A builder of glass cutting lines, working to order, needs a rail-travelling, double-sided glass loader. It takes one sheet at a time from the front of a leaning pack, lays it flat and feeds it onto the cutting table. Two stations with a rack on either side let the cutter change glass without moving racks. One operator runs the line from outside a fence, in a heated hall with glass dust and splinters on the floor. Each customer's floor and racks differ a little, so the machine must be set on site.

The maker is a steel fabricator with a small turning shop. It has no press tools or casting patterns, and no mill that takes a complete frame.

| Need | Target or limit |
|---|---|
| Yearly volume | 60 |
| Largest sheet | 3,660 × 2,440 × 19 mm, 425 kg |
| Thinnest glass | 3 mm |
| Stations | 3,750 mm apart; the cutter follows the second |
| Racks | bolted down; bed 300 mm high; glass leans back 6 to 7° |
| Front of pack, 0.5 m up | 1.75 m (full) to 2.15 m (empty) from the track's centre |
| Lane between rack feet | 2.9 m; feet up to 150 mm high |
| Transfer height | 900 ± 10 mm |
| Track on the floor | at most 7.2 m long |
| Mass with track | at most 2,400 kg |
| Cycle from the far station | at most 90 s |
| Grip | twice the sheet's weight in any attitude; no drop after a stop or loss of power or air |
| Supply | 380 V three-phase, 32 A; air at 0.6 to 0.8 MPa |

# The design

**What the sheet asks for**

The 425 kg sheet weighs 4.17 kN. It stands upright at the rack and must lie flat at 900 mm, so the machine travels, reaches out, grips, lifts the sheet off its bed, tips it and sets it down. The worst cases are the sheet held far outside the rails, which tips the machine, and the sheet nearly flat, when its centre is 1.1 m from the hinge: 4.17 × 1.1 = 4.6 kN m.

**Two banks through one conveyor**

A single bank on a turntable would have to turn a sheet 4.4 m across its corners between full packs some 3.6 m apart at its height. Instead each side has its own bank, hinged 1,070 mm from the centre. The banks are offset by 330 mm, so the six arms sink into six separate gaps between eight conveyor shafts. A fourth arm a side would need two more gaps, and only one is left.

Three arms 775 mm apart leave 975 mm of the longest sheet beyond the outer cups. At 3 mm thick it sags at least 53 mm, and more if the cups let it tilt, with 73.6 Pa × 0.975² / 2 / 1.5 × 10⁻⁶ m² = 23 MPa in the glass. Cut edges and the swing's jolts have still to be reckoned against float glass's 45 MPa. Until that is done and a sheet tested, this stays open; the ends may need props.

**Reaching the pack**

With the table centred, the lowest cups meet the glass plane about 1.59 m out, and an empty rack needs 2.15 m. Longer arm links could cover the gap, but the sheet would then hang on a lever of over half a metre. So the whole table slides 700 mm each way on a carriage.

With the table 650 mm out, the sheet pulls with 425 × 1.2 = 510 kg m about the near rail, against an estimated 1,030 from carriage and table. About its own rollers the table has less in hand, 494 against some 630, so its 90 mm rollers run captive between two 30 mm bars. A roller under each end of the cross beams can catch a hold-down bracket at the rack, which isn't in the model yet.

The carriage is 1.6 m long over its cross beams, under a 2.67 m table. One as long as the table would need 7.47 m of rail; this one needs 6.4 m.

**One linkage for three movements**

Each cup beam hangs on parallel links of 185 by 60 mm. Swung out 32°, the cups meet the glass. Pulled back, they lift it 60 mm and draw it 89 mm off the pack. At 44° of tilt on the way down the beams go out again, so the sheet arrives 90 to 110 mm above the wheels. That clears 53 mm of sag, but what tilting cups add has to be worked out. The last pull lowers the cups 20 mm below the wheel tops.

Lifting at 7° of lean needs 4.17 kN × 0.163 m = 680 N m, plus the beams. Two 80 mm cylinders on a 131 mm lever give about 710 N m at 0.6 MPa, which falls short. A booster to 1 MPa gives 1,190 N m. The cylinders sit on the outer arms, because the tilt rod takes that place on the middle one; a 35 mm shaft ties the three pairs of lower links together.

**Gripping**

Fifteen 160 mm cups at -80 kPa, taken as 150 mm effective, hold 15 × 0.0177 × 80 = 21 kN. At a friction of 0.5 that is 10.6 kN in shear. With four cups on each beam the grip would be only 1.93 times the weight of a sheet that leans 7° away from them. So each beam has five, though the fifth is one more that can leak. Each cup floats 18 mm on a spring, which over the 1,320 mm between end cups forgives 0.8° of lean.

**Tipping slowly at both ends**

Bank and sheet need about 6 kN m near flat. A chain straight to the bank, geared for the same swing time, gives a constant 6.5 kN m, which is too close. A crank of 468 mm and a 540 mm rod fit the load better. The crank turns about 3° for each degree of tilt near flat and 2° near upright, so the bank arrives gently. The 2.2 kW gearmotor gives 1,510 × 3 = 4.5 kN m at the crank, hence at least 5.6 kN m in mid-swing and over 13 near flat. The rod carries 6.1 / 0.329 = 18.5 kN there. Between its hinges this bends the 120 × 120 × 6 torque tube with 18.5 × 0.281 = 5.2 kN m, about 65 MPa at the corners, since the rod acts at a slant.

**The other drives**

- Travel: reaching 0.41 m/s in one second takes 2,325 × 0.41 = 950 N, plus rolling drag. The 1.1 kW drive gives 150 / 0.07 = 2.1 kN. Each wheel turns in two UCF207 units, which share about 10 kN on the loaded side.
- Approach: 115 / 0.0375 = 3.1 kN at the pinion moves two tonnes at 0.18 m/s.
- Conveyor: 80 / 0.0635 = 1.26 kN at the wheels, ten times a rolling drag of 3 % of the sheet's weight.

Running into the end stops at full speed brings 0.5 × 2,325 × 0.41² = 195 J, shared by two buffers of 150 J.

**Made without tools or a big mill**

Sixty a year pays for no press tools or castings. Frames are sawn S235 tube and laser-cut plate, fillet welded; hollow sections keep the mass down. Arms, torque tubes and cranks are S355, pins are turned C45, and guards and cabinet are folded DC01. The cup beam is a folded channel with a welded floor, slotted so that cups can be moved.

Since no frame is milled after welding, alignment comes from shims at the hinges and side pads, 4 mm slots under the conveyor's bearings and at the approach and conveyor gearmotors, and jack screws at the guide rollers and crank bearings. The arms' foot bosses are bored in line after welding, because one shaft runs through all three.

**Bought parts**

These are the rails, gearmotors, bearings, chains, cylinders, cups, conveyor wheels, pump and controls. One buffer size ends travel, approach and tilt.

**Lines and stopping**

Air has to travel with the power, which rules out conductor rails alone. A floor chain of 115 links feeds the carriage and one of 25 feeds the table; their 100 mm radius is 8.3 times the thickest cable. Hoses for the arms run inside the torque tubes.

A stop drops the motor contactors, sets the brakes and vents the cylinders' air, while pilot checks hold the beams. The pump is fed ahead of those contactors and the vacuum valves latch. If power fails, a tank, a check valve and a holding valve on each beam keep the grip. Lost air doesn't touch the electric pump's vacuum.

**Assembly and service**

Track first, then the carriage, then the table, slid in from the side before its stop blocks go on. Tilt drives, conveyor and banks follow, and the wired cabinet last. The hose distributor comes out of the torque tube on its cover.

**Check against the brief**

- Sheet of 425 kg: met by the drives, with 1,190 N m against 680 plus the beams to lift it, and 13 kN m against 6.1 to tip it. The strength of arms and cranks isn't shown and must be calculated. Glass of 3 mm at full size: open, and to be tested.
- Stations: met; travel is 4,200 mm between buffers.
- Racks: the upright switch can be set for 6 to 7°. One setting serves both racks on a side: at 6.5° it is at most 0.5° off either, and the cups forgive 0.8°.
- Pack front: met; the cups reach 2.23 m at 0.5 m height.
- Lane: met by the carriage, which is 2,610 mm wide over its end rollers. The right bank's hose chain is drawn 168 mm above the floor, and its upper end sinks 42 mm when the bank stands upright. That can use up its 18 mm of room over a rack's 150 mm feet when the table slides out, so the chain's shelf must be raised and the chain shortened to suit, then tested.
- Transfer height: met at 903.5 mm, with levelling nuts under the rails.
- Track: met at 6.4 m.
- Mass: estimated at 2,090 kg, to be weighed.
- Cycle: about 60 s of movement, with 10 s allowed per swing; to be tested with the time to draw vacuum.
- Grip: met on dry glass, at the friction assumed. It is 10.6 / 4.17 = 2.5 times the weight with the sheet vertical, and 1.93 × 15 / 12 = 2.4 times when the sheet leans 7° away from the cups. Wet glass is worse, so its friction has to be measured before any is loaded, and the holding time without power is to be tested.
- Supply: met with 7.8 kW installed and a 25 A main switch; the 2:1 booster makes 1 MPa from air at 0.6 MPa.
- Volume of 60: met by processes without dedicated tools.
- Glass dust and splinters: not shown. The cabinet has a filter mat, but rails and floor chain lie open; their wear is to be tested, and scrapers or a cover added if it is high.

Trade-offs remain. One leaking cup spoils its bank's vacuum and bars the lift, and cups outside a small sheet are shut off by hand. That takes the operator inside the fence, so the buyer must be asked how often sizes change; if often, valves must replace the taps. Both tilt motors share an inverter, so one bank swings at a time. Taking up the tilt chain shifts the parked arms, so the tilt switches must be set again. Arms and cranks run open and rely on the fence.

design.py (build123d, millimetres) builds the pieces and their assembly, and ends with product, the parts list, where each made piece names the folder of its shop programs. Its other words: bodies: what moves as one, the first standing still; joins: how the copies of a body hold; joints: a tree, each at 0 in the pose drawn; stops: copies that meet at the end of a range; loops: pins that close a linkage; couples: gears, screws, belts and cables; springs: their two ends; cables: drawn only; order: each copy with the way it comes from, and how far; show: about six seconds of the product at work; carries: the load of its use; yearly: how many are made in a year; spec: the ratings, loads, sizes and flows of such a product; drives: what moves each axis; tools: tool points with their payload. Part 1 of 5:

FILE: design.py
"""Rail-travelling double-sided glass loader: two banks of three cup arms over a wheel conveyor.

x runs across the rails, y along them away from the cabinet. The table's centre line is x = 0.
"""
import functools
import math

from build123d import *


# ---- layout and pose
MID = 1400  # middle of carriage and arm banks, along the rails
CARRIAGE_X = 150  # the table stands this far left of the carriage's centre
TRAVEL = (-2300, 1900)  # from buffer to buffer
APPROACH = 700  # to each side of the centre
TILT_POSE = {"left": 42, "right": 39}
TILT_MAX = 97
TILT_STOPS = (-0.5, 98)  # the buffers stand beyond flat and upright, so that the switches can be set to either side
PUSH_MAX, PUSH_PICK, PUSH_CARRY = 68, 32, 60  # the sheet is picked at the middle reed switch, and lowered with the beams out
SHEET_KG, SHEET_CENTRE = 425, 1100  # 3660 x 2440 x 19, from the hinge
SHAFT_CHAMFER = 0.5
PLAY = 0.5  # endways, beside each bush flange
PIN_PLAY, LINK_SHAFT_PLAY, BUSH_PRESS = 0.08, 0.12, 0.05  # on the diameter; a bush is drawn as sold, and its bore closes by its press
TAKE_UP = 4  # length of the slots in which rollers, bearings and gearmotors are set
PITCHES = {4: 0.7, 5: 0.8, 6: 1, 8: 1.25, 10: 1.5, 12: 1.75, 16: 2, 18: 1, 19: 1, 20: 1.5, 22: 1.5, 24: 1.5, 30: 1.5}
BUFFER, BUFFER_STUD, BUFFER_TAP = (50, 40), (10, 12), 16  # diameter and length; one size ends travel, approach and tilt

# ---- track
GAUGE = 2320
RAIL_START, RAIL_LENGTH = -1950, 6400
RAIL_H, RAIL_HEAD, RAIL_FOOT, RAIL_TOE = 70, 38, 70, 8  # light rail, 12 kg/m
SOLE = (170, 60, 10)
SOLE_Z, SOLE_FIRST, SOLE_PITCH, SOLES, END_SOLE = 10, -1300, 815, 8, -1770  # the end plate lies behind the front stop
ANCHOR_X, CLIP_T = 55, 9
RAIL_Z = SOLE_Z + SOLE[2]
RAIL_TOP = RAIL_Z + RAIL_H
RAIL_STOP, RAIL_STOP_CHEEK, RAIL_STOP_BOLTS, RAIL_BOLT_Z, RAIL_BUFFER_Z = (64, 80, 52), 18, (-20, 20), 30, 26
FLOOR_CHAIN_X, FLOOR_CHAIN_Y, FLOOR_LINKS = 1000, -1625, (91, 18)  # links that lie on the floor, and links of the upper run
FLOOR_LINK = (100, 55, 42)  # width, pitch, height
CHAIN_R, BEND_LINKS = 100, 6  # of both wide energy chains: 8.3 diameters of the thickest cable
CHAIN_END, CHAIN_END_SCREW, CHAIN_END_T = 70, 45, 5  # an end bracket's length, its screws from the first pin, and its foot
STRIP, STRIP_LENGTH, STRIP_Y = (60, 30, 3), 6000, 1450
STATIONS = (-2075, 1675)  # a sheet's length and 90 apart; each has a rack on either side, and the cutter stands behind the second
FLAG, FLAG_LENGTH, FLAG_X = (50, 50, 5), 80, 444
LIMIT_FLAG, LIMIT_FLAG_LENGTH, OVERRUN = (50, 80, 6), 200, 50  # met this far past a station, which leaves 175 for a stop that takes 155
SUPPLY_BOX, SUPPLY_Y, SUPPLY_STUDS, GLAND_L = (160, 120, 110), FLOOR_CHAIN_Y - 175, (200, 90), 14
LINES = {"supply": (12, -9), "travel motor": (12, 31), "air": (10, -22), "console": (10, 4), "earth": (4, 13),
         "travel encoder": (6, 20), "station switch": (5, -31), "travel limit": (5, -37)}  # diameter and lane in the energy chains
FLOOR_LINES = ("air", "supply", "console")

# ---- carriage, about its own centre
CROSS_BEAM, CROSS_BEAM_LENGTH, CROSS_BEAM_Z = (75, 150, 5), 2580, 275
TRACK_Y, TRACK_BAR, TRACK_PLAY = 800, 30, 2  # outer faces of the bars, which are welded against gauge blocks with fillets of 5
BEAM_INNER = TRACK_Y - TRACK_BAR - CROSS_BEAM[0]
BEAM_UNDER = CROSS_BEAM_Z - CROSS_BEAM[1] / 2
SIDE_W, SIDE_UNDER, SIDE_TOP, CHEEK_T, COVER_T, SIDE_END_T = 104, 140, 240, 12, 8, 20
WHEEL_D, WHEEL_W, WHEEL_HUB, WHEEL_HUB_W, WHEEL_Y = 140, 44, 60, 78, 520
AXLE_D, AXLE_Z, AXLE_END = 35, RAIL_TOP + WHEEL_D / 2, 98
CROSS_PIN_D, CROSS_PIN_X = 8, 30
UCF = {"side": 117, "bolts": 92, "flange": 16, "hub": 90, "high": 33, "ring": 46, "long": 43, "screw": 37.5}  # UCF207
MIDDLE_TUBE = (100, 80, 4)
GUIDE_PLATE_Z, GUIDE_T, GUIDE_REACH, GUIDE_BAR = 102, 15, 115, (160, 50)
GUIDE_ROLLER, TRACK_ROLLER, STUD_D, STUD_COLLAR = (62, 29), (90, 35), 24, 3
TRACK_STUD_D = 30  # a KR 90 has a stud M30 x 1.5, a KR 62 one of M24 x 1.5
GUIDE_X = RAIL_HEAD / 2 + GUIDE_ROLLER[0] / 2 + 0.3
END_ROLLER_X, END_ROLLER_Z, END_LUG_W = 1260, 138, 60
RACK, RACK_Y, RACK_SCREWS, RACK_MODULE = (1500, 30, 30), -20, (-700, -350, 0, 350, 700), 3
RACK_BAR, RACK_SCREW_Z = (1920, 20, 25), 12
STOP_BLOCK, STOP_SCREWS, STOP_BUFFER = (100, 80, 55), (-15, 30), (51, 28)  # the buffer from the rack bar's face, and above the tube
PINION_TEETH = 25
PINION_R = RACK_MODULE * PINION_TEETH / 2
PINION_Z = SIDE_TOP + RACK[2] - RACK_MODULE + PINION_R
TRAVEL_DRIVE_X = 490
SWITCH_PLATE, SWITCH_PLATE_X, SWITCH_PLATE_Z, TRAVEL_SWITCHES_Z = (70, 122, 6), 484, 18, (34, 68)  # the lower switch reads the stations, the upper one only the tall limit flags
SENSOR_GAP, SENSOR_L = 4, 62  # half of a proximity switch's range; from its origin to its face
APPROACH_FLAG, APPROACH_LIMIT_H, APPROACH_FLAG_Y = (60, 60, 8), 95, 3  # the low flag marks the centre, the tall ones the limits
APPROACH_LIMIT, APPROACH_PICK = 680, 650  # from the centre
CABLE_TRAY, CABLE_TRAY_X, CABLE_TRAY_Z, TRAY_WALLS = (1180, 160, 3), -50, 94, (166, 50)
TRAY_CHAIN_X, TRAY_LINKS = 450, (12, 7)  # its fixed end; links that lie in the tray, and links of the upper run
CLAMP, CLAMP_SCREWS, CLAMP_GRIP = (40, 130, 42), (-58, 58), 25
CLAMP_SHELF_T, CHAIN_BLOCK = 6, (50, 25, 140)
LOOP_Y, LOOP_X = CABLE_TRAY[1] / 2 - BEAM_INNER, TRAY_CHAIN_X - TRAY_LINKS[0] * FLOOR_LINK[1]  # where the tray chain turns over
LOOP_Z = [CABLE_TRAY_Z + CABLE_TRAY[2] + FLOOR_LINK[2] / 2 + k * 2 * CHAIN_R for k in (0, 1)]
TABLE_END_X = CARRIAGE_X + LOOP_X + TRAY_LINKS[1] * FLOOR_LINK[1]  # its moving end, on the table
SHELF_MIDDLE = TABLE_END_X + CHAIN_END_SCREW
ROLL_Y, ROLL_Z = FLOOR_CHAIN_Y + FLOOR_LINKS[0] * FLOOR_LINK[1], [FLOOR_LINK[2] / 2 + k * 2 * CHAIN_R for k in (0, 1)]  # the floor chain turns over behind the carriage, where it has the height
FLOOR_END_Y = ROLL_Y - FLOOR_LINKS[1] * FLOOR_LINK[1] - MID  # its moving end, on the carriage
CHAIN_SEAT, REAR_CLAMP_Y = (140, 60, 8), 735
CHAIN_ARM, CHAIN_ARM_Y, ARM_CLAMPS_X = (480, 60, 8), -200, (FLOOR_CHAIN_X - CARRIAGE_X, 700)

# ---- worm gearmotors: centre distance, width, half length, flange face, flange, bolt circle, motor diameter and length
WORM_63 = {"centres": 63, "wide": 103, "half": 72, "face": 85, "flange": 140, "bolts": 115, "motor": 158, "long": 280}
WORM_75 = {"centres": 75, "wide": 112, "half": 86, "face": 95, "flange": 160, "bolts": 130, "motor": 176, "long": 320}
MOUNT_T, MOUNT_BORE, OUTPUT_D, OUTPUT_L = 12, 50, 25, 60
APPROACH_MOUNT_W, APPROACH_SENSOR_X, APPROACH_SENSORS_Z = 220, 92, (6, 42)  # both switches pass above the buffer

# ---- table
SILL, SILL_X, SILL_Y, TABLE_UNDER = (100, 100, 5), 710, (256, 2930), 370
SILL_Z, SILL_TOP = TABLE_UNDER + SILL[1] / 2, TABLE_UNDER + SILL[1]
SILL_HOLE, SILL_HOLES = 50, (900, 1250, 1550, 1950, 2720)
MEMBER = (100, 60, 5)
MEMBER_TOP = TABLE_UNDER + MEMBER[1]
PAD, PAD_X, PAD_PLAY, PAD_SCREWS, PAD_LEAD = (60, 150, 12), 440, 0.3, (-20, 20), 5  # at full stroke a pad is still 120 from the end of its bars
PAD_SHIM = 2  # chosen at assembly, from 0.5 to 4
ROLLER_MEMBER = TRACK_Y + PAD_PLAY + PAD[2] + PAD_SHIM - MEMBER[0] / 2
BEARING_MEMBER = 365
REAR_MEMBERS = (2560, 2880)
MEMBERS_Y = (SILL_Y[0] + MEMBER[0] / 2, MID - ROLLER_MEMBER, MID - BEARING_MEMBER, MID, MID + BEARING_MEMBER, MID + ROLLER_MEMBER, *REAR_MEMBERS)
ROLLER_X, ROLLER_Z = 540, CROSS_BEAM_Z
ROLLER_PLATE_X, ROLLER_PLATE_Z, ROLLER_PLATE_T, GUSSET_T = (400, 910), (190, 455), 15, 8
HANGER, HANGER_Z, HANGER_BOLTS = (110, 600, 10), 452, (-215, 230)
VACUUM_BED, VACUUM_BED_AT = (900, 396, 8), (150, 2720)
PUMP_X, TANK_X, PLANT_BOLTS, EXIT_SENSOR = -210, 310, (150, 160), (80, -70)

# ---- conveyor
SHAFT_D, SHAFT_Z, SHAFT_PLAY = 25, 840, 0.05
SHAFT_GROUND = SHAFT_D - SHAFT_PLAY  # before its chrome: plated, it still slides through bearings, sprockets and wheels
CHAIN_PITCH, CHAIN_TEETH = 12.7, 14  # roller chain 08B
SHORT_SPAN, LONG_SPAN = 27 * CHAIN_PITCH, 35 * CHAIN_PITCH
SPANS = (305, SHORT_SPAN, LONG_SPAN, LONG_SPAN, SHORT_SPAN, SHORT_SPAN, SHORT_SPAN)  # the first shaft idles
SHAFTS_Y = [315 + sum(SPANS[:k]) for k in range(len(SPANS) + 1)]
TYRE_D, TYRE_W, TYRE_PITCH, TYRE_HUB = 127, 25, 283, 48
SHAFT_LONG_END, SHAFT_SHORT_END = 864, 772
SHAFT_ENDS = ("LL", "LS", "LL", "SS", "LL", "SS", "LL", "LL")  # left and right: long with a wheel, or short
UCPA = {"high": 36.5, "foot": 84, "wide": 38, "bolts": 56, "ring": 34, "screw": -17}  # UCPA205
POST, CAP, GUARD_SCREW_Y = (50, 30, 3), (50, 110, 10), 45
CAP_Z = SHAFT_Z - UCPA["high"] - CAP[2]
SPROCKET_X, SPROCKET_L, SPROCKET_HUB, SPROCKET_SCREW_Z = 766, 28, 40, -16.4
SHAFT_KEY, KEYSEAT_DEPTH, KEY_IN = (8, 7, 25), 4, 10.5  # DIN 6885; its middle lies inward of the teeth
CHAIN_SIDES = {k: 1 if k % 2 else -1 for k in range(1, len(SPANS))}  # each loop lies on the side that no arm crosses
GUARD_W, GUARD_T, GUARD_TOP, GUARD_END = 60, 1.5, 886, 58
GUARD_TRAY, GUARD_TRAY_Z = (GUARD_W, 30, 3), 783
DRIVE_MOUNT_X, DRIVE_CHAIN_X, DRIVE_SPAN = -585, -640, 26 * CHAIN_PITCH  # the chain pulls close to a bearing
DRIVE_Y, DRIVE_Z = SHAFTS_Y[-1], SHAFT_Z - DRIVE_SPAN
DRIVE_MOUNT_W, DRIVE_GUARD_X, DRIVE_GUARD_Z, DRIVE_GUARD_SCREWS = 120, -654, (455, 884), (620, 780)

# ---- bank, drawn for the left side: u along the arm, v toward the glass
HINGE_X, HINGE_Z, BANK_Y = 1070, 470, 165  # the middle arm stands BANK_Y from MID
HINGES_Y = (-BEARING_MEMBER - BANK_Y, ROLLER_MEMBER - BANK_Y)
HINGE_PIN, HINGE_BOSS, HINGE_BUSH = 40, (70, 100), (46, 30, 56, 3)  # bush: outside, length, flange, its thickness
OUTRIGGER_GAP, OUTRIGGER_T, EAR_T = 70, 10, 15
HINGE_FLOAT = 3  # beside each boss: shims locate the bank at its first hinge, and the second floats
TUBE, TUBE_LENGTH, TUBE_AT = (120, 120, 6), 1868, (52, 110)
FLANGE_T, LID_T, LID_SCREWS = 6, 3, 96
HOSE_HOLE, HOSE_U, CYLINDER_HOSE_V, FEED_Y, FEED_V = 32, -55, -90, 900, 21
MANIFOLD, MANIFOLD_SCREWS = (82, 82, 60), (-25, 25)  # on the inside of the rear cover
MANIFOLD_LANES, COLLET_H = (-30, -10, 10, 30), 4  # its ports, in u and in v
EDGE_PROBE = (-200, -70)  # y and v on the tube's outer face
LINK_SHAFT_AT = (85, 217)  # from the hinge; the sizes below count from this shaft
ARM_PITCH, ARM_W, ARM_T, ARM_TOP, ARM_TIP_R = 775, 70, 5, 33, 31
ARM_HEEL, ARM_KNEE, ARM_CHIN = (27, -163), (300, -92), (505, -57)
ARM_FOOT_U, ARM_VENT = -85, (-62, -8, 12)
LINK_SHAFT_D, FOOT_BOSS, FOOT_BUSH = 35, 52, (39, 26, 47, 2)
LINK_SHAFT_GROUND = LINK_SHAFT_D - LINK_SHAFT_PLAY  # before its chrome; within the h11 that the locking rings close on
LINK, LINK_SPAN, LINK_T = (185, 60), 925, 10
LOWER_LINK_T, LOWER_LINK_EYE = 16, 44
LINK_TAIL, LINK_SPACER, LINK_SPACER_D = (-60, -118), (60, 8), 16
LINK_PIN, LINK_BUSH, LOCK_RING_D, LOCK_RING_L = 20, (24, 12, 30, 2), 60, 20
LINK_Y = ARM_W / 2 + LINK_BUSH[3] + PLAY  # inner faces of the links
CYLINDER_AT = (485, -118)
CYLINDER = {"bore": 80, "stroke": 150, "side": 95, "body": 204, "cap": 20, "eye": 36, "rod": 20}  # ISO 21287
CYLINDER_SPAN = LINK_SPAN + LINK_TAIL[0] - CYLINDER_AT[0]
ROD_END_L, ROD_END_W, ROD_END_D, ROD_END_THREAD = 77, 25, 50, 33  # ISO 12240-4, M20 x 1.5
COLLAR_L, COLLAR_WALL = 16, 5  # welded to a thin wall, it takes the grub screw that keeps a pin from turning
BEAM, BEAM_U, BEAM_MITRE = (70, 50, 3), (40, 1545), 35
BEAM_SLOTS, STEM_SLOT, NUT_SLOT = ((70, 150), (290, 620), (720, 1020), (1200, 1480)), 17, 34
BEAM_TOP = LINK[1] + BEAM[1] / 2
CUPS_U, CUP_D, CUP_H, STEM_H, PROBE_U = (110, 460, 910, 1230, 1430), 160, 50, 62, 320
STEM_SEAT, STEM_STROKE, CUP_SPRING = 9, 18, (26, 2.5, 7)  # the spring's outside, wire and turns
CUP_PLATE = (70, 46, 10)  # inside the beam: it is a stem's nut, and takes its moment to the beam's sides
PROBE_H, PROBE_STROKE, GLASS_SENSOR_U = 106, 40, 600  # a probe's tip stands 12 beyond the cups' lips; the sensor's sound cone passes the nearest cup
HOSE_V, HOSE_SLACK = LINK[1] - 15, 95
CAPPED_CUPS = {"left": ((2, 4), (2, 4), (4,)), "right": ((1, 2, 4), (0, 1, 2, 4), (2, 4))}  # by beam, from the foot

# ---- tilt drive
ROD_AT, ROD_LENGTH, ROD_T, ROD_H, ROD_EYE = (474, -37), 540, 50, 46, 38
ROD_PIN, ROD_BUSH = 30, (38, 20, 46, 4.5)
CRANK_AT, CRANK_R, CRANK_T, CRANK_GAP = (610, 50), 468, 20, 60  # from the hinge
CRANK_JOURNAL, CRANK_WAIST, CRANK_SHAFT_Y = 60, 70, (-205, -62, 81, 243)
UCP = {"high": 70, "foot": 241, "wide": 70, "bolts": 184, "thick": 25, "ring": 76, "screw": 31}  # UCP212
BED_T = 20
BEARING_PAD, GEAR_BED_W = (-125, 200, 80), 60  # ends from the crank shaft, and width
JACK_BLOCK, JACK_X, JACK_H = (25, 32, 60), 150, 15
TILT_CHAIN_Y, TILT_PITCH, TILT_TEETH, TILT_LINKS, TILT_ROWS = 105, 25.4, (15, 45), 60, 32  # duplex chain 16B-2
TILT_SPROCKET_L, TILT_TOOTH_W = 70, 16
CRANK_FLANGE, CRANK_BOLTS = (170, 20), (130, 6)  # diameter and thickness; bolt circle and count
GEARBOX_H, GEARBOX_Y, GEARBOX_BOLTS, GEARBOX_SHAFT = 180, 252, (170, 160), 50
HOOD_T, HOOD_Y, HOOD_TOP, HOOD_SKIRT, HOOD_SCREWS = 1.5, (65, 150), 215, 80, (-170, 230, 410)
SENSOR_R, SENSOR_ANGLES, SENSOR_SLOT, SENSOR_PLATE_T = 230, (-11, 145, 52), 30, 6  # the crank's edge arrives 4 degrees before flat and upright, and at 44 degrees of tilt on the way down; the slots set all three
CRANK_LUG, CRANK_LUG_R, CRANK_BUFFER_Y = (50, 50, 40), 310, -80  # the lug meets a buffer just beyond flat and upright
BUFFER_SEAT, BUFFER_POST_T = 60, 25

# ---- small energy chain at the right bank
SMALL_LINK, SMALL_CHAIN_START, CHAIN_FOOT = (60, 47, 38), (-40, 31), 70  # width, pitch, height
SMALL_CHAIN_HEADINGS = (-72, -94, -107, -119, -129, -139, -149, -168, -177, -184, -184)

# ---- cabinet
CABINET, CABINET_X, CABINET_Z, CABINET_T, CABINET_LIP = (1800, 242, 618), -40, 481, 2, 25
DOOR_H, DOOR_DEPTH, DOOR_T, DOOR_GAP, DOOR_PIVOT = 563, 20, 1.5, 2.5, 11
DOORS = {"Left door": (-872, -256, -1), "Middle door": (-252, 434, 1), "Right door": (462, 872, -1)}  # edges, hinged side
HANDLE, HANDLE_IN, HANDLE_Z, LOCK_IN, LOCK_Z, LOCK_D = (48, 112, 17), 48, 95, 42, 5, 19
DOOR_STOP, DOOR_STOP_LAP = (44, 25, 3), 20
DOOR_TAB, DOOR_TAB_Z = (18, 120), -150
METER, METER_AT, STOP_AT, DISPLAY, DISPLAYS_AT = 92, (-205, 165), (-85, 215), 30, ((-15, 222), (45, 222))
BUTTONS_AT = ((-130, 158), (-95, 158))  # lit keys: reset of the safety relay, and release of the vacuum by hand
CABINET_FOOT, CABINET_FOOT_X = (40, 15, 230), 565
BACK_T, BACK_SCREWS = 4, (-820, -280, 280, 820)
DIN_RAILS, DIN_LENGTH, DIN_X = (190, -170), 1000, -90
INVERTER, INVERTERS_X, INVERTER_Z = (110, 180, 150), (-480, -330, -180, -30), 10
RESISTOR, RESISTOR_AT = (60, 215, 30), (-780, 20)
ISOLATOR, ISOLATOR_AT = (56, 70, 64), (-810, 210)  # its body; the handle stands outside the back, beside the table's left corner
EARTH_AT, DOOR_EARTH_IN, DOOR_EARTH_Z = (100, -230), 72, -180
AIR_UNITS = {"Air set": (560, 170), "Air booster": (750, 100), "Dump valve": (750, 250), "Pressure valve": (600, -60), "Valve island": (600, 40), "Vacuum valves": (600, -150)}
AIR_BLOCKS = {"Air set": (2, 52, 130, 55), "Air booster": (1, 70, 120, 70), "Dump valve": (2, 44, 56, 60), "Pressure valve": (1, 60, 60, 70),
              "Valve island": (2, 50, 100, 40), "Vacuum valves": (2, 48, 80, 70)}  # count, width, height, depth
PARTITION_X, PARTITION_HOLE, PARTITION_Y, PARTITION_Z = 448, 80, 110, (-253, 120)  # between the electrics and the air
LOUVRE, LOUVRES_Z, SIDE_CORNER = (170, 24, 8), [235 - 55 * k for k in range(10) if k != 7], 2.5  # length, width, height
CONDUIT_AT, CONDUIT_HOLE, EXHAUST_AT, FILTER_MAT = (50, -150), 32, (40, 30), (200, 570, 8)
UNIT_SCREWS = 130
CABLE_PORT, CHAIN_PORT, CHAIN_PORT_D = 80, (625, -255), 50


# ======================================================================== shapes that many pieces share
BASE = (Align.CENTER, Align.CENTER, Align.MIN)
HUNG = (Align.CENTER, Align.CENTER, Align.MAX)


def polar(r, degrees, about=(0, 0)):
    return about[0] + r * math.cos(math.radians(degrees)), about[1] + r * math.sin(math.radians(degrees))


def heading(a, b):
    return math.degrees(math.atan2(b[1] - a[1], b[0] - a[0]))


def square_of(w, h):
    return [(i * w / 2, j * h / 2) for i in (-1, 1) for j in (-1, 1)]


def flange_bolts(size):
    return [polar(size["bolts"] / 2, 45 + 90 * k) for k in range(4)]


def outline(corners):
    """A polygon; a corner with a third number is rounded to that radius."""
    with BuildSketch() as sketch:
        Polygon(*[c[:2] for c in corners], align=None)
        for x, y, radius in (c for c in corners if len(c) == 3):
            fillet(sketch.vertices().sort_by_distance((x, y, 0))[0], radius)
    return sketch.sketch


def oblong(w, h, radius=0):
    return outline([(x, y, radius) if radius else (x, y) for x, y in ((-w / 2, -h / 2), (w / 2, -h / 2), (w / 2, h / 2), (-w / 2, h / 2))])


def lever(*eyes):
    """Round eyes (x, y, radius), each joined to the next by its two tangents."""
    with BuildSketch() as sketch:
        for x, y, radius in eyes:
            with Locations((x, y)):
                Circle(radius)
        for a, b in zip(eyes, eyes[1:]):
            way, lean = heading(a, b), math.degrees(math.acos((a[2] - b[2]) / math.dist(a[:2], b[:2])))
            Polygon(polar(a[2], way - lean, a), polar(b[2], way - lean, b), polar(b[2], way + lean, b), polar(a[2], way + lean, a), align=None)
    return sketch.sketch


def plate(shape, thickness, holes=()):
    """A flat piece on z = 0, with round holes (x, y, diameter)."""
    with BuildPart() as part:
        with BuildSketch():
            add(shape)
            for x, y, d in holes:
                with Locations((x, y)):
                    Circle(d / 2, mode=Mode.SUBTRACT)
        extrude(amount=thickness)
    return part.part


def slotted(shape, slots):
    """The shape less its slots (x, y, width, travel, direction)."""
    with BuildSketch() as sketch:
        add(shape)
        for x, y, width, travel, way in slots:
            with Locations((x, y)):
                SlotCenterToCenter(travel, width, rotation=way, mode=Mode.SUBTRACT)
    return sketch.sketch


def tube(section, length, holes=()):
    """Hollow section along z about the origin; holes are (point on a face, direction inward, diameter, depth)."""
    w, h, wall = section
    with BuildPart() as part:
        with BuildSketch():
            RectangleRounded(w, h, 2 * wall)
            RectangleRounded(w - 2 * wall, h - 2 * wall, wall, mode=Mode.SUBTRACT)
        extrude(amount=length / 2, both=True)
        for at, way, d, depth in holes:
            with Locations(Plane(at, z_dir=way)):
                Cylinder(d / 2, depth, align=BASE, mode=Mode.SUBTRACT)
    return part.part


def bar(shape, length, holes=()):
    """Solid section along z about the origin; holes as for tube."""
    with BuildPart() as part:
        extrude(shape, amount=length / 2, both=True)
        for at, way, d, depth in holes:
            with Locations(Plane(at, z_dir=way)):
                Cylinder(d / 2, depth, align=BASE, mode=Mode.SUBTRACT)
    return part.part


def drilled(shape, holes, blind=False):
    """Holes as for tube; a blind one is tapped, and its core hole goes deeper."""
    with BuildPart() as part:
        add(shape)
        for at, way, d, depth in holes:
            with Locations(Plane(at, z_dir=way)):
                Cylinder(d / 2, depth, align=BASE, mode=Mode.SUBTRACT)
                if blind:
                    Cylinder((d - PITCHES[d]) / 2, core_depth(d, depth), align=BASE, mode=Mode.SUBTRACT)
    return part.part


def core_depth(d, depth):
    return depth + max(4, 4 * PITCHES[d])


def disc(d):
    with BuildSketch() as sketch:
        Circle(d / 2)
    return sketch.sketch


def angle(w, h, wall):
    return outline([(0, 0), (w, 0), (w, wall), (wall, wall), (wall, h), (0, h)])


def turned(*profile):
    """A round piece about z, from its half section as (diameter, z)."""
    with BuildPart() as part:
        with BuildSketch(Plane.XZ):
            Polygon(*[(d / 2, z) for d, z in profile], align=None)
        revolve(axis=Axis.Z)
    return part.part


def sleeve(outside, bore, z0, z1, edge=0.5):
    return turned((bore, z0 + edge), (bore + 2 * edge, z0), (outside - 2 * edge, z0), (outside, z0 + edge), (outside, z1 - edge), (outside - 2 * edge, z1), (bore + 2 * edge, z1), (bore, z1 - edge))


def pan(w, h, t, south=0, north=0, west=0, east=0):
    """Sheet on z = 0, w x h outside, with flanges of those heights bent up at a radius of one thickness."""
    x0, x1, y0, y1 = -w / 2 + 2 * t * bool(west), w / 2 - 2 * t * bool(east), -h / 2 + 2 * t * bool(south), h / 2 - 2 * t * bool(north)
    with BuildPart() as part:
        with Locations(((x0 + x1) / 2, (y0 + y1) / 2)):
            Box(x1 - x0, y1 - y0, t, align=BASE)
        for high, start, out, length in ((south, (x0, y0), (0, -1), x1 - x0), (north, (x1, y1), (0, 1), x1 - x0), (west, (x0, y1), (-1, 0), y1 - y0), (east, (x1, y0), (1, 0), y1 - y0)):
            if high:
                with BuildSketch(Plane((*start, 0), x_dir=(*out, 0), z_dir=(out[1], -out[0], 0))):
                    with BuildLine():
                        RadiusArc((0, 0), (2 * t, 2 * t), -2 * t)
                        Polyline((2 * t, 2 * t), (2 * t, high), (t, high), (t, 2 * t))
                        RadiusArc((t, 2 * t), (0, t), t)
                        Line((0, t), (0, 0))
                    make_face()
                extrude(amount=-length)
    return part.part


# ======================================================================== track
RAIL_SIDE = [(4, RAIL_H - 26), (RAIL_HEAD / 2, RAIL_H - 21), (RAIL_HEAD / 2, RAIL_H, 6)]  # from the web round the head
RAIL_STOPS_Y = [MID + travel + end * (TRACK_Y + GUIDE_REACH + BUFFER[1] + RAIL_STOP[1] / 2) for end, travel in zip((-1, 1), TRAVEL)]


def make_rail():
    half = [(RAIL_FOOT / 2, 0), (RAIL_FOOT / 2, RAIL_TOE), (20, RAIL_TOE), (4, 14), *RAIL_SIDE]
    holes = [((4, RAIL_BOLT_Z, RAIL_START + RAIL_LENGTH / 2 - y - s), (-1, 0, 0), 13, 8) for y in RAIL_STOPS_Y for s in RAIL_STOP_BOLTS]
    return bar(outline(half + [(-c[0], *c[1:]) for c in reversed(half)]), RAIL_LENGTH, holes)


def make_sole_plate():
    return plate(oblong(*SOLE[:2], 3), SOLE[2], [(side * ANCHOR_X, 0, 13.5) for side in (-1, 1)])


def make_anchor():
    with BuildPart() as anchor:  # drawn above the floor only
        with BuildSketch():
            RegularPolygon(9, 6, major_radius=False)
        extrude(amount=SOLE_Z)  # levelling nut
        Cylinder(6, 58, align=BASE)
    return anchor.part


def make_rail_clip():
    toe = RAIL_FOOT / 2 - ANCHOR_X
    with BuildPart() as clip:
        with BuildSketch(Plane.XZ):
            Polygon((toe + 0.3, 0), (18, 0), (18, RAIL_TOE + CLIP_T), (toe - 4, RAIL_TOE + CLIP_T), (toe - 13, RAIL_TOE + 4), (toe - 13, RAIL_TOE), (toe + 0.3, RAIL_TOE), align=None)
        extrude(amount=20, both=True)
        Hole(6.75)
    return clip.part


def make_rail_stop():
    """It hooks under the rail's head and is bolted through its web; it lies as the rail does, with its buffer toward +z."""
    w, length, high = RAIL_STOP
    half = [(4, 17), (RAIL_STOP_CHEEK, 17), (RAIL_STOP_CHEEK, RAIL_H - 26), (w / 2, RAIL_H - 18), (w / 2, RAIL_H + high, 10)]
    inside = [c[:2] for c in RAIL_SIDE]
    corners = half + [(-c[0], *c[1:]) for c in reversed(half)] + [(-x, y) for x, y in inside] + inside[::-1]
    holes = [((RAIL_STOP_CHEEK, RAIL_BOLT_Z, z), (-1, 0, 0), 13, 2 * RAIL_STOP_CHEEK) for z in RAIL_STOP_BOLTS]
    return bar(outline(corners), length, holes + [((0, RAIL_H + RAIL_BUFFER_Z, length / 2), (0, 0, -1), BUFFER_STUD[0], BUFFER_TAP)])


def make_buffer():
    (d, length), (stud_d, stud_l) = BUFFER, BUFFER_STUD
    return turned((0, -stud_l), (stud_d, -stud_l), (stud_d, 0), (d, 0), (d, 4), (d - 3, 7), (d - 3, length - 7), (d, length - 4), (d, length), (0, length))


LOOP_ARC = 125  # degrees of a chain's bend that stay clear of its lying run
FLOOR_CHAIN_STUDS = (-66, 66)


def energy_chain(links, foot, bend=False, screws=CLAMP_SCREWS, hole=5.5):
    """Along +x from the pin of its end bracket, which has a foot on its upper or lower side (1, -1); the bend turns down."""
    w, pitch, h = FLOOR_LINK
    length = links * pitch
    top = [p for k in reversed(range(links)) for p in (((k + 1) * pitch - 6, h / 2), (k * pitch + 6, h / 2), (k * pitch, h / 2 - 7))]
    with BuildPart() as chain:
        with BuildSketch(Plane.XZ):
            Polygon((-CHAIN_END, -h / 2), (length, -h / 2), (length, h / 2), *top, (-6, h / 2), (-CHAIN_END, h / 2), align=None)
        extrude(amount=w / 2, both=True)
        Box(3 * length, w - 20, h - 10, mode=Mode.SUBTRACT)
        windows = [Pos(pitch * k, 0, 0) for k in range(links + 1)]
        if bend:
            with BuildSketch(Plane.YZ.offset(length)):
                Rectangle(w, h)
                Rectangle(w - 20, h - 10, mode=Mode.SUBTRACT)
            revolve(axis=Axis((length, 0, -CHAIN_R), (0, 1, 0)), revolution_arc=LOOP_ARC)
            windows += [Pos(length, 0, -CHAIN_R) * Rot(0, 180 * k / BEND_LINKS, 0) * Pos(0, 0, CHAIN_R) for k in range(1, BEND_LINKS - 1)]
        with Locations(*windows):
            Box(pitch - 22, w - 20, 1.2 * h, mode=Mode.SUBTRACT)  # between the cross bars
        with Locations((-CHAIN_END_SCREW, 0, foot * (h - CHAIN_END_T) / 2 - CHAIN_END_T / 2)):
            add(plate(oblong(30, 2 * screws[1] + 3 * hole, 3), CHAIN_END_T, [(0, y, hole) for y in screws]))
    return chain.part


def make_floor_chain():
    return energy_chain(FLOOR_LINKS[0], -1, screws=FLOOR_CHAIN_STUDS, hole=9)


def make_floor_chain_loop():
    return energy_chain(FLOOR_LINKS[1], -1, bend=True)


def make_tray_chain():
    return energy_chain(TRAY_LINKS[0], -1)


def make_tray_chain_loop():
    return energy_chain(TRAY_LINKS[1], 1, bend=True)


def make_guide_strip():
    return bar(angle(*STRIP), STRIP_LENGTH, FLOOR_HOLES["strip"])


def make_station_flag():
    return bar(angle(*FLAG), FLAG_LENGTH, FLOOR_HOLES["flag"])


def make_limit_flag():
    return bar(angle(*LIMIT_FLAG), LIMIT_FLAG_LENGTH, FLOOR_HOLES["limit"])


FLOOR_HOLES = {kind: [((32, wall, z), (0, -1, 0), 9, wall) for z in places]
               for kind, wall, places in (("strip", STRIP[2], (-2850, -1900, -300, 1300, 2850)), ("flag", FLAG[2], (-22, 22)), ("limit", LIMIT_FLAG[2], (-70, 70)))}


def make_supply_box():
    """What is plugged in faces -y."""
    w, depth, high = SUPPLY_BOX
    with BuildPart() as box:
        Box(*SUPPLY_BOX, align=BASE)
        fillet(box.edges().filter_by(Axis.Z), 8)
        add(plate(oblong(SUPPLY_STUDS[0] + 30, depth, 8), 5, [(x, y, 9) for x, y in square_of(*SUPPLY_STUDS)]))
        with Locations(Plane((0, -depth / 2, high / 2), x_dir=(1, 0, 0), z_dir=(0, -1, 0))):
            with Locations((-38, 0)):
                Cylinder(30, 40, align=BASE)  # five-pole inlet
            with Locations((35, -22)):
                Box(60, 34, 26, align=BASE)  # socket for console and gate
            with Locations((15, 26)):
                Cylinder(10, 30, align=BASE)  # air coupling
            with Locations((50, 26)):
                Cylinder(18, 24, align=BASE)  # lock-off valve, which vents the machine
                Box(36, 10, 40, align=BASE)
        with BuildSketch(Plane.XZ.offset(-depth / 2)):
            with Locations((0, FLOOR_LINK[2] / 2)):
                RectangleRounded(80, 28, 4)  # cable entry
            for d, lane in (LINES[line] for line in FLOOR_LINES):
                with Locations((-lane, FLOOR_LINK[2] / 2)):
                    Circle(d / 2, mode=Mode.SUBTRACT)
        extrude(amount=-GLAND_L)
    return box.part


def make_floor_stud():
    return turned((0, 0), (8, 0), (8, 15.4), (6.8, 16), (0, 16))  # drawn above the floor only


# ======================================================================== carriage
CROSS_BEAM_VENT = [((0, -CROSS_BEAM[1] / 2, 0), (0, 1, 0), 8, CROSS_BEAM[2])]
MIDDLE_TUBE_LENGTH = GAUGE - SIDE_W
MIDDLE_TUBE_VENT = [((0, -MIDDLE_TUBE[1] / 2, 0), (0, 1, 0), 8, MIDDLE_TUBE[2])]


def make_cross_beam():
    return tube(CROSS_BEAM, CROSS_BEAM_LENGTH, CROSS_BEAM_VENT)


def make_cross_beam_cap():
    return plate(oblong(CROSS_BEAM[0] - 4, CROSS_BEAM[1] - 4, 8), 3)


def make_track_bar():
    return bar(oblong(TRACK_BAR, TRACK_BAR), CROSS_BEAM_LENGTH)


def make_middle_tube():
    return tube(MIDDLE_TUBE, MIDDLE_TUBE_LENGTH, MIDDLE_TUBE_VENT)


def make_side_cheek():
    end, lobe = TRACK_Y - SIDE_END_T, AXLE_Z - 62
    half = [(WHEEL_Y - 110, SIDE_UNDER, 20), (WHEEL_Y - 66, lobe, 10), (WHEEL_Y + 66, lobe, 10), (WHEEL_Y + 110, SIDE_UNDER, 20), (end, SIDE_UNDER), (end, BEAM_UNDER), (BEAM_INNER, BEAM_UNDER), (BEAM_INNER, SIDE_TOP - COVER_T)]
    holes = [(side * WHEEL_Y + x, AXLE_Z + z, 12) for side in (-1, 1) for x, z in square_of(UCF["bolts"], UCF["bolts"])]
    holes += [(side * WHEEL_Y, AXLE_Z, 50) for side in (-1, 1)] + [(side * 150, 186, 50) for side in (-1, 1)]
    return plate(outline(half + [(-c[0], *c[1:]) for c in reversed(half)]), CHEEK_T, holes)


def make_side_cover():
    return plate(oblong(SIDE_W, 2 * BEAM_INNER), COVER_T)


def make_side_end():
    """Its tongue carries the guide plate, and the 17 kN of a buffer met at full speed with 150 MPa."""
    half = [(25, GUIDE_PLATE_Z), (25, SIDE_UNDER), (SIDE_W / 2, SIDE_UNDER), (SIDE_W / 2, BEAM_UNDER)]
    return plate(outline(half + [(-x, z) for x, z in reversed(half)]), SIDE_END_T)


GUIDE_JACKS = [((side * GUIDE_BAR[0] / 2, GUIDE_REACH - GUIDE_BAR[1] / 2, GUIDE_T / 2), (-side, 0, 0), 8, 17) for side in (-1, 1)]


def make_guide_plate():
    neck = GUIDE_REACH - GUIDE_BAR[1]
    half = [(22, 0), (22, neck, 8), (GUIDE_BAR[0] / 2, neck, 5), (GUIDE_BAR[0] / 2, GUIDE_REACH, 5)]
    slots = [(side * GUIDE_X, GUIDE_REACH - GUIDE_BAR[1] / 2, STUD_D + 0.2, TAKE_UP, 0) for side in (-1, 1)]  # a jack screw sets each roller to the rail
    return drilled(plate(slotted(outline(half + [(-c[0], *c[1:]) for c in reversed(half)]), slots), GUIDE_T), GUIDE_JACKS)


def make_roller_lug():
    r, top = END_LUG_W / 2, BEAM_UNDER - END_ROLLER_Z
    return plate(outline([(-r, top), (-r, -r, 25), (r, -r, 25), (r, top)]), GUIDE_T, [(0, 0, TRACK_STUD_D + 0.2)])


def roller_stud(size, d):
    """The stud points to -z from the face that it is drawn against."""
    top = STUD_COLLAR + size[1]
    return turned((0, -32), (d - 2, -32), (d, -31), (d, 0), (42, 0), (42, STUD_COLLAR + 1), (34, STUD_COLLAR + 1), (34, top - 3), (42, top - 3), (42, top), (14, top), (14, top - 6), (0, top - 6))


def roller_ring(size):
    d, z0, z1 = size[0], STUD_COLLAR, STUD_COLLAR + size[1]
    return turned((34.1, z0 + 1.1), (43, z0 + 1.1), (43, z0), (d - 3, z0), (d, z0 + 1.5), (d, z1 - 1.5), (d - 3, z1), (d - 12, z1), (d - 14, z1 - 2), (43, z1 - 2), (43, z1 - 3.1), (34.1, z1 - 3.1))


def make_guide_roller_stud():
    return roller_stud(GUIDE_ROLLER, STUD_D)


def make_guide_roller():
    return roller_ring(GUIDE_ROLLER)


def make_track_roller_stud():
    return roller_stud(TRACK_ROLLER, TRACK_STUD_D)


def make_track_roller():
    return roller_ring(TRACK_ROLLER)


WHEEL_PIN_HOLE = [((WHEEL_HUB / 2, 0, CROSS_PIN_X), (-1, 0, 0), CROSS_PIN_D, WHEEL_HUB)]
WHEEL_HALF = [(WHEEL_HUB - 2, WHEEL_HUB_W / 2), (WHEEL_HUB, WHEEL_HUB_W / 2 - 1), (WHEEL_HUB, WHEEL_W / 2), (WHEEL_D - 4, WHEEL_W / 2), (WHEEL_D, WHEEL_W / 2 - 2)]
WHEEL_BORE = AXLE_D + 0.04


def make_travel_wheel():
    half = [(WHEEL_BORE, WHEEL_HUB_W / 2 - 1), (WHEEL_BORE + 2, WHEEL_HUB_W / 2), *WHEEL_HALF]
    with BuildPart() as wheel:
        add(turned(*half, *[(d, -z) for d, z in reversed(half)]))
        with Locations(Plane((0, 0, CROSS_PIN_X), z_dir=(1, 0, 0))):
            Cylinder(CROSS_PIN_D / 2, WHEEL_HUB + 2, mode=Mode.SUBTRACT)
    return wheel.part


STUB_AXLE_HOLES = [((AXLE_D / 2, 0, CROSS_PIN_X), (-1, 0, 0), CROSS_PIN_D, AXLE_D)]
DRIVE_AXLE_HOLES = [((AXLE_D / 2, 0, side * GAUGE / 2 + CROSS_PIN_X), (-1, 0, 0), CROSS_PIN_D, AXLE_D) for side in (-1, 1)]


def shaft(d, length, holes=()):
    """Round bar along z about the origin, chamfered at both ends; holes as for tube."""
    with BuildPart() as part:
        Cylinder(d / 2, length)
        chamfer(part.edges().filter_by(GeomType.CIRCLE), SHAFT_CHAMFER)
        for at, way, size, depth in holes:
            with Locations(Plane(at, z_dir=way)):
                Cylinder(size / 2, depth, align=BASE, mode=Mode.SUBTRACT)
    return part.part


def make_stub_axle():
    return shaft(AXLE_D, 2 * AXLE_END, STUB_AXLE_HOLES)


def make_drive_axle():
    return shaft(AXLE_D, GAUGE + 2 * AXLE_END, DRIVE_AXLE_HOLES)


def make_spring_pin():
    return sleeve(CROSS_PIN_D, 5, -WHEEL_HUB / 2, WHEEL_HUB / 2, 0.4)


def make_wheel_bearing():
    with BuildPart() as housing:
        with BuildSketch():
            RectangleRounded(UCF["side"], UCF["side"], 12)
        extrude(amount=UCF["flange"])
        Cone(UCF["hub"] / 2, UCF["hub"] / 2 - 3, UCF["high"], align=BASE)
        with Locations(Plane((0, UCF["hub"] / 2 - 4, 25), z_dir=(0, 1, 0))):
            Cylinder(3.25, 14, align=BASE)  # grease nipple
        with GridLocations(UCF["bolts"], UCF["bolts"], 2, 2):
            Hole(7)
        Hole(UCF["ring"] / 2 + 0.05)
        with Locations((0, 0, 19)):
            Cylinder(30.05, 14.2, mode=Mode.SUBTRACT)
    return housing.part


def bearing_ring(bore, size, z0, z1, race, screw):
    outside = size["ring"]
    with BuildPart() as ring:
        add(turned((bore, z0), (outside, z0), (outside, race - 7), (outside + 14, race - 7), (outside + 14, race + 7), (outside, race + 7), (outside, z1), (bore, z1)))
        with Locations(Plane((0, 0, size["screw"]), z_dir=(0, 1, 0))):
            Cylinder(screw / 2, outside, align=BASE, mode=Mode.SUBTRACT)
    return ring.part


def make_wheel_bearing_ring():
    return bearing_ring(AXLE_D, UCF, 1.5, 1.5 + UCF["long"], 19, 8)


def make_travel_mount():
    reach, under, top = BEAM_INNER - WHEEL_Y, -78, 170
    shape = outline([(-82, under, 20), (reach - 10, under, 10), (reach - 10, 30), (reach, 50), (reach, top), (reach - 40, top, 10), (-82, 75, 30)])
    return plate(shape, MOUNT_T, [(0, 0, MOUNT_BORE), *[(x, y, 9) for x, y in flange_bolts(WORM_75)]])


STOP_BLOCK_X = APPROACH + APPROACH_MOUNT_W / 2 + BUFFER[1] + STOP_BLOCK[0] / 2
RACK_BAR_HOLES = [((-RACK_BAR[1] / 2, RACK_SCREW_Z - RACK_BAR[2] / 2, x), (1, 0, 0), d, RACK_BAR[1])
                  for d, places in ((8, RACK_SCREWS), (12, [side * (STOP_BLOCK_X + s) for side in (-1, 1) for s in STOP_SCREWS])) for x in places]
STOP_BLOCK_HOLES = [((s, RACK_SCREW_Z - STOP_BLOCK[2] / 2, STOP_BLOCK[1] / 2), (0, 0, -1), 13, STOP_BLOCK[1]) for s in STOP_SCREWS]
STOP_BLOCK_TAPS = [((-STOP_BLOCK[0] / 2, STOP_BUFFER[1] - STOP_BLOCK[2] / 2, side * (STOP_BUFFER[0] - STOP_BLOCK[1] / 2)), (1, 0, 0), BUFFER_STUD[0], BUFFER_TAP) for side in (-1, 1)]


def make_rack_bar():
    return bar(oblong(*RACK_BAR[1:]), RACK_BAR[0], RACK_BAR_HOLES)


def make_stop_block():
    """It is tapped for a buffer at either end of the stroke. A run into the buffer gives 12 kN, and 9 kN in the nearer screw."""
    return drilled(bar(oblong(STOP_BLOCK[0], STOP_BLOCK[2]), STOP_BLOCK[1], STOP_BLOCK_HOLES), STOP_BLOCK_TAPS, blind=True)


def make_approach_flag():
    return plate(oblong(*APPROACH_FLAG[:2], 2), APPROACH_FLAG[2])


def make_approach_limit_flag():
    return plate(oblong(APPROACH_FLAG[0], APPROACH_LIMIT_H, 2), APPROACH_FLAG[2])


TRAY_TAPS = [((TRAY_CHAIN_X + CHAIN_END_SCREW - CABLE_TRAY_X, y, CABLE_TRAY[2]), (0, 0, -1), 5, CABLE_TRAY[2]) for y in CLAMP_SCREWS]


def make_cable_tray():
    return drilled(pan(*CABLE_TRAY, *TRAY_WALLS), TRAY_TAPS)


def make_switch_plate():
    w, h, t = SWITCH_PLATE
    return plate(outline([(-w / 2, 0, 8), (w / 2, 0, 8), (w / 2, h, 8), (-w / 2, h)]), t, [(0, z - SWITCH_PLATE_Z, 18.5) for z in TRAVEL_SWITCHES_Z])


def make_chain_hook():
    """It reaches from the rear cross beam, under the table's roller plates, to the floor chain's moving end."""
    under, neck, seat = SIDE_UNDER - 10, ROLLER_PLATE_Z[0] - 18, FLOOR_END_Y - CHAIN_END_SCREW
    front, rear = REAR_CLAMP_Y - CHAIN_SEAT[1] / 2, seat + CHAIN_SEAT[1] / 2
    return plate(outline([(front, under, 5), (rear - 45, under, 40), (rear, neck, 20), (rear, BEAM_UNDER), (seat - 35, BEAM_UNDER), (seat - 55, neck, 10),
                          (TRACK_Y - 22, neck, 10), (TRACK_Y - 40, BEAM_UNDER), (front, BEAM_UNDER)]), CHAIN_SEAT[2])


def make_chain_seat():
    return plate(oblong(*CHAIN_SEAT[:2]), CHAIN_SEAT[2], [(x, 0, 5) for x in CLAMP_SCREWS])


CHAIN_ARM_X = (GAUGE - SIDE_W - CHAIN_ARM[0]) / 2


def make_chain_arm():
    return plate(oblong(*CHAIN_ARM[:2], 2), CHAIN_ARM[2], [(x - CHAIN_ARM_X + s, 0, 5) for x in ARM_CLAMPS_X for s in CLAMP_SCREWS])


def make_cable_clamp():
    """The lines pass along x; it is split to take them, and drawn closed."""
    with BuildPart() as clamp:
        Box(*CLAMP, align=BASE)
        with BuildSketch(Plane.YZ):
            for d, lane in LINES.values():
                with Locations((lane, CLAMP[2] / 2)):
                    Circle(d / 2)
        extrude(amount=CLAMP[0], both=True, mode=Mode.SUBTRACT)
        with Locations(*[(0, y, CLAMP[2]) for y in CLAMP_SCREWS]):
            CounterBoreHole(2.75, 5, CLAMP[2] - CLAMP_GRIP)
    return clamp.part


def make_rack():
    with BuildPart() as rack:  # drawn to its pitch line
        Box(RACK[0], RACK[1], RACK[2] - RACK_MODULE - 0.1, align=BASE)
        with Locations(*[Plane((x, -RACK[1] / 2, RACK_SCREW_Z), z_dir=(0, -1, 0)) for x in RACK_SCREWS]):
            CounterBoreHole(4.5, 7.5, 8)
    return rack.part

def make_pinion():
    with BuildPart() as pinion:  # drawn to its pitch circle
        add(sleeve(2 * PINION_R, OUTPUT_D, -RACK[1] / 2, RACK[1] / 2, 1))
        add(sleeve(50, OUTPUT_D, -RACK[1] / 2 - 13, -RACK[1] / 2 + 2))
        with Locations((OUTPUT_D / 2, 0, 0)):
            Box(6.6, 8, 80, mode=Mode.SUBTRACT)
        with Locations(Plane((0, 0, -RACK[1] / 2 - 6.5), z_dir=(0, -1, 0))):
            Cylinder(3, 30, align=BASE, mode=Mode.SUBTRACT)
    return pinion.part


# ======================================================================== gearmotors
def motor(d, length):
    """A finned brake motor along +z from its flange, terminal box toward +y."""
    with BuildPart() as body:
        Cylinder(d / 2, 14, align=BASE)
        with BuildSketch(Plane.XY.offset(14)):
            Circle(d / 2 - 14)
            with PolarLocations(d / 2 - 9, 20):
                Rectangle(16, 4)
        extrude(amount=0.55 * length - 14)
        add(turned((0, 0.55 * length), (d, 0.55 * length), (d, length - 22), (d - 30, length), (d - 50, length), (d - 50, length - 3), (0, length - 3)))  # cowl over brake and fan
        with Locations((0, d / 2 + 5, 0.28 * length)):
            Box(0.52 * d, 62, 0.52 * d)
    return body.part


def worm_gearmotor(size, bore):
    """Output along z, its flange face on z = 0; the worm lies along x at y = centres, the motor toward +x."""
    half, middle = size["half"], -size["face"]
    with BuildPart() as housing:
        with BuildSketch(Plane.XY.offset(middle)):
            with Locations((0, (size["centres"] + 40 - half) / 2)):
                RectangleRounded(2 * half, size["centres"] + 40 + half, 16)
        extrude(amount=size["wide"] / 2, both=True)
        Cylinder(size["flange"] / 2, 14, align=HUNG)
        Cylinder(45, size["face"], align=HUNG)
        with Locations(Plane((half, size["centres"], middle), x_dir=(0, 1, 0), z_dir=(1, 0, 0))):
            Cone(38, 55, 25, align=BASE)
        add(Plane((half + 25, size["centres"], middle), x_dir=(0, 0, -1), z_dir=(1, 0, 0)) * motor(size["motor"], size["long"]))
        with Locations(*flange_bolts(size)):
            Cylinder(4, 14, align=HUNG, mode=Mode.SUBTRACT)
        Hole(bore / 2 + 0.05)
        with Locations((0, 0, middle)):
            Cylinder(bore / 2 + 12.05, 30.2, mode=Mode.SUBTRACT)  # room of the worm wheel
    return housing.part


def make_travel_gearmotor():
    return worm_gearmotor(WORM_75, 50)


HOLLOW_SHAFT_END = -WORM_75["face"] - WORM_75["wide"] / 2 - 28


def make_travel_output():
    middle, end = -WORM_75["face"], HOLLOW_SHAFT_END
    return turned((AXLE_D + 0.05, -2), (50, -2), (50, middle + 15), (74, middle + 15), (74, middle - 15), (50, middle - 15), (50, end + 26), (84, end + 26), (84, end),
                  (LOCK_RING_D, end), (LOCK_RING_D, end + LOWER_LINK_T), (AXLE_D + 0.05, end + LOWER_LINK_T))  # hollow, with the seat of a locking ring


@functools.cache
def make_approach_gearmotor():
    return worm_gearmotor(WORM_63, 36)


@functools.cache
def make_approach_output():
    middle = -WORM_63["face"]
    with BuildPart() as shaft:
        add(turned((0, OUTPUT_L), (OUTPUT_D - 2, OUTPUT_L), (OUTPUT_D, OUTPUT_L - 1), (OUTPUT_D, 10), (36, 10), (36, middle + 15), (60, middle + 15), (60, middle - 15), (36, middle - 15), (36, middle - 50), (0, middle - 50)))
        with Locations((OUTPUT_D / 2, 0, OUTPUT_L - 23)):
            Box(6, 8, 40)  # key
    return shaft.part


def make_conveyor_gearmotor():
    return make_approach_gearmotor()


def make_conveyor_output():
    return make_approach_output()


def make_tilt_gearmotor():
    """Feet on z = 0, output along y toward -y, motor toward +x."""
    with BuildPart() as housing:
        with BuildSketch():
            RectangleRounded(GEARBOX_BOLTS[0] + 50, 200, 8)
        extrude(amount=UCP["thick"])
        with GridLocations(*GEARBOX_BOLTS, 2, 2):
            Hole(9)
        with BuildSketch(Plane.XZ):
            add(outline([(-100, UCP["thick"]), (100, UCP["thick"]), (125, 110, 20), (125, 286, 25), (-112, 286, 70), (-112, 110, 30)]))
        extrude(amount=60, both=True)
        with Locations(Plane((0, 0, GEARBOX_H), z_dir=(0, 1, 0))):
            Cylinder(98, 150)
            Cylinder(60, 196)
            Cylinder(GEARBOX_SHAFT / 2 + 5.05, 200, mode=Mode.SUBTRACT)
            Cylinder(45.05, 40.2, mode=Mode.SUBTRACT)  # room of the output wheel
        with Locations(Plane((120, 0, GEARBOX_H + 30), z_dir=(1, 0, 0))):
            Cone(56, 80, 30, align=BASE)
        add(Plane((150, 0, GEARBOX_H + 30), x_dir=(0, -1, 0), z_dir=(1, 0, 0)) * motor(196, 370))
    return housing.part


def make_tilt_output():
    end = GEARBOX_Y - TILT_CHAIN_Y + 24
    with BuildPart() as shaft:
        add(turned((0, -95), (60, -95), (60, -20), (90, -20), (90, 20), (60, 20), (60, end - TILT_SPROCKET_L), (GEARBOX_SHAFT, end - TILT_SPROCKET_L), (GEARBOX_SHAFT, end - 1), (GEARBOX_SHAFT - 2, end), (0, end)))
        with Locations((GEARBOX_SHAFT / 2, 0, end - TILT_SPROCKET_L / 2)):
            Box(7, 14, TILT_SPROCKET_L - 4)  # key
    return shaft.part


def make_proximity_switch():
    """It senses toward +z."""
    return turned((0, -12), (16, -12), (16, -8), (18, -8), (18, 52), (12, 52), (12, SENSOR_L), (0, SENSOR_L))


def make_limit_switch():
    return make_proximity_switch()


def make_switch_nut():
    return hexagon(24, 0, 4, 18)


# ======================================================================== table
SILL_LENGTH = SILL_Y[1] - SILL_Y[0]
SILL_DRILLING = [((SILL[0] / 2, 0, sum(SILL_Y) / 2 - y), (-1, 0, 0), SILL_HOLE, SILL[2]) for y in SILL_HOLES]
MEMBER_LENGTH = 2 * SILL_X - SILL[0]
MEMBER_VENT = [((0, -MEMBER[1] / 2, 0), (0, 1, 0), 8, MEMBER[2])]
HOOD_X = [CRANK_AT[0] - HINGE_X + x for x in HOOD_SCREWS]
HOOD_TAPS = [((-MEMBER[0] / 2, 0, x), (1, 0, 0), 5, MEMBER[2]) for x in HOOD_X]
POST_LENGTH = CAP_Z - SILL_TOP
POST_VENT = [((0, POST[1] / 2, 20 - POST_LENGTH / 2), (0, -1, 0), 5, POST[2])]
GEAR_BED_LENGTH = ROLLER_MEMBER - BEARING_MEMBER + MEMBER[0] - 16
GEAR_BED_Y = (ROLLER_MEMBER + BEARING_MEMBER) / 2 - BANK_Y
CAP_EDGE_HOLES = [((CAP[0] / 2, side * GUARD_SCREW_Y, CAP[2] / 2), (-1, 0, 0), 5, 12) for side in (-1, 1)]


def make_sill():
    return tube(SILL, SILL_LENGTH, SILL_DRILLING)


def grommet(hole, wall):
    """In a wall whose outer face is z = 0."""
    return turned((hole - 7, 1.5), (hole + 4, 1.5), (hole + 6, 0), (hole, 0), (hole, -wall), (hole + 4, -wall), (hole + 2, -wall - 1.5), (hole - 7, -wall - 1.5))


def make_sill_grommet():
    return grommet(SILL_HOLE, SILL[2])


def make_sill_cap():
    return plate(oblong(SILL[0] - 4, SILL[1] - 4, 8), 3)


def make_cross_member():
    return tube(MEMBER, MEMBER_LENGTH, MEMBER_VENT)


def make_drive_member():
    return tube(MEMBER, MEMBER_LENGTH, MEMBER_VENT + HOOD_TAPS)


def make_post():
    return tube(POST, POST_LENGTH, POST_VENT)


def make_post_cap():
    shape = slotted(oblong(*CAP[:2], 2), [(0, side * UCPA["bolts"] / 2, 11, TAKE_UP, 90) for side in (-1, 1)])
    return drilled(plate(shape, CAP[2]), CAP_EDGE_HOLES, blind=True)


def make_roller_plate():
    (x0, x1), (z0, z1), inner, outer = ROLLER_PLATE_X, ROLLER_PLATE_Z, SILL_X - SILL[0] / 2, SILL_X + SILL[0] / 2
    shape = outline([(x0, z0, 15), (x1, z0, 5), (x1, z1, 5), (outer, z1), (outer, TABLE_UNDER), (inner, TABLE_UNDER), (inner, MEMBER_TOP - 10), (x0, MEMBER_TOP - 10, 5)])
    return plate(shape, ROLLER_PLATE_T, [(ROLLER_X, ROLLER_Z, TRACK_STUD_D + 0.2), *[(PAD_X, ROLLER_Z + z, 8) for z in PAD_SCREWS]])


def make_roller_gusset():
    leg = ROLLER_PLATE_X[1] - SILL_X - SILL[0] / 2
    return plate(outline([(12, 0), (leg, 0), (leg, 15), (15, leg), (0, leg), (0, 12)]), GUSSET_T)


PAD_SECTION = [(-PAD[0] / 2, 0), (PAD[0] / 2, 0), (PAD[0] / 2, PAD[2] - PAD_LEAD), (PAD[0] / 2 - PAD_LEAD, PAD[2]), (PAD_LEAD - PAD[0] / 2, PAD[2]), (-PAD[0] / 2, PAD[2] - PAD_LEAD)]
PAD_HOLES = [((0, PAD[2], z), (0, -1, 0), 9, PAD[2]) for z in PAD_SCREWS]


def make_side_pad():
    """A strip with a lead-in along both edges."""
    return bar(outline(PAD_SECTION), PAD[1], PAD_HOLES)


def make_pad_shim():
    return plate(oblong(*PAD[:2], 4), PAD_SHIM, [(0, z, 9) for z in PAD_SCREWS])


CLAMP_SHELF_Y = (-ROLLER_MEMBER - LOOP_Y, CABLE_TRAY[1] / 2)  # from the middle of the loop


def make_clamp_shelf():
    shape = outline([(x, y, 3) for x, y in ((-25, CLAMP_SHELF_Y[0]), (25, CLAMP_SHELF_Y[0]), (25, CLAMP_SHELF_Y[1]), (-25, CLAMP_SHELF_Y[1]))])
    return plate(shape, CLAMP_SHELF_T)


CHAIN_BLOCK_TAPS = [((0, -CHAIN_BLOCK[1] / 2, z), (0, 1, 0), 5, 12) for z in CLAMP_SCREWS]


def make_chain_block():
    """It holds the tray chain's upper run 31 below the table, for the chain's camber."""
    return drilled(bar(oblong(*CHAIN_BLOCK[:2]), CHAIN_BLOCK[2]), CHAIN_BLOCK_TAPS, blind=True)


OUTRIGGER_ROOT = HINGE_X - SILL_X - SILL[0] / 2
OUTRIGGER_TOP = ((0, 47), (OUTRIGGER_ROOT, -10))


def make_outrigger_cheek():
    shape = outline([(OUTRIGGER_ROOT, -90), OUTRIGGER_TOP[1], (*OUTRIGGER_TOP[0], 30), (-42, 42, 40), (-50, -25, 50), (30, -90, 110)])
    return plate(shape, OUTRIGGER_T, [(0, 0, HINGE_BOSS[0] + 0.4)])


def make_outrigger_cover():
    return plate(oblong(250, OUTRIGGER_GAP), 6)


def make_hinge_boss():
    return sleeve(HINGE_BOSS[0], HINGE_BUSH[0], -HINGE_BOSS[1] / 2, HINGE_BOSS[1] / 2, 1)


def make_hanger():
    holes = [(0, z, 10) for z in HANGER_BOLTS] + [(0, SILL_Z - HANGER_Z, CABLE_PORT)]
    return plate(oblong(*HANGER[:2], 10), HANGER[2], holes)
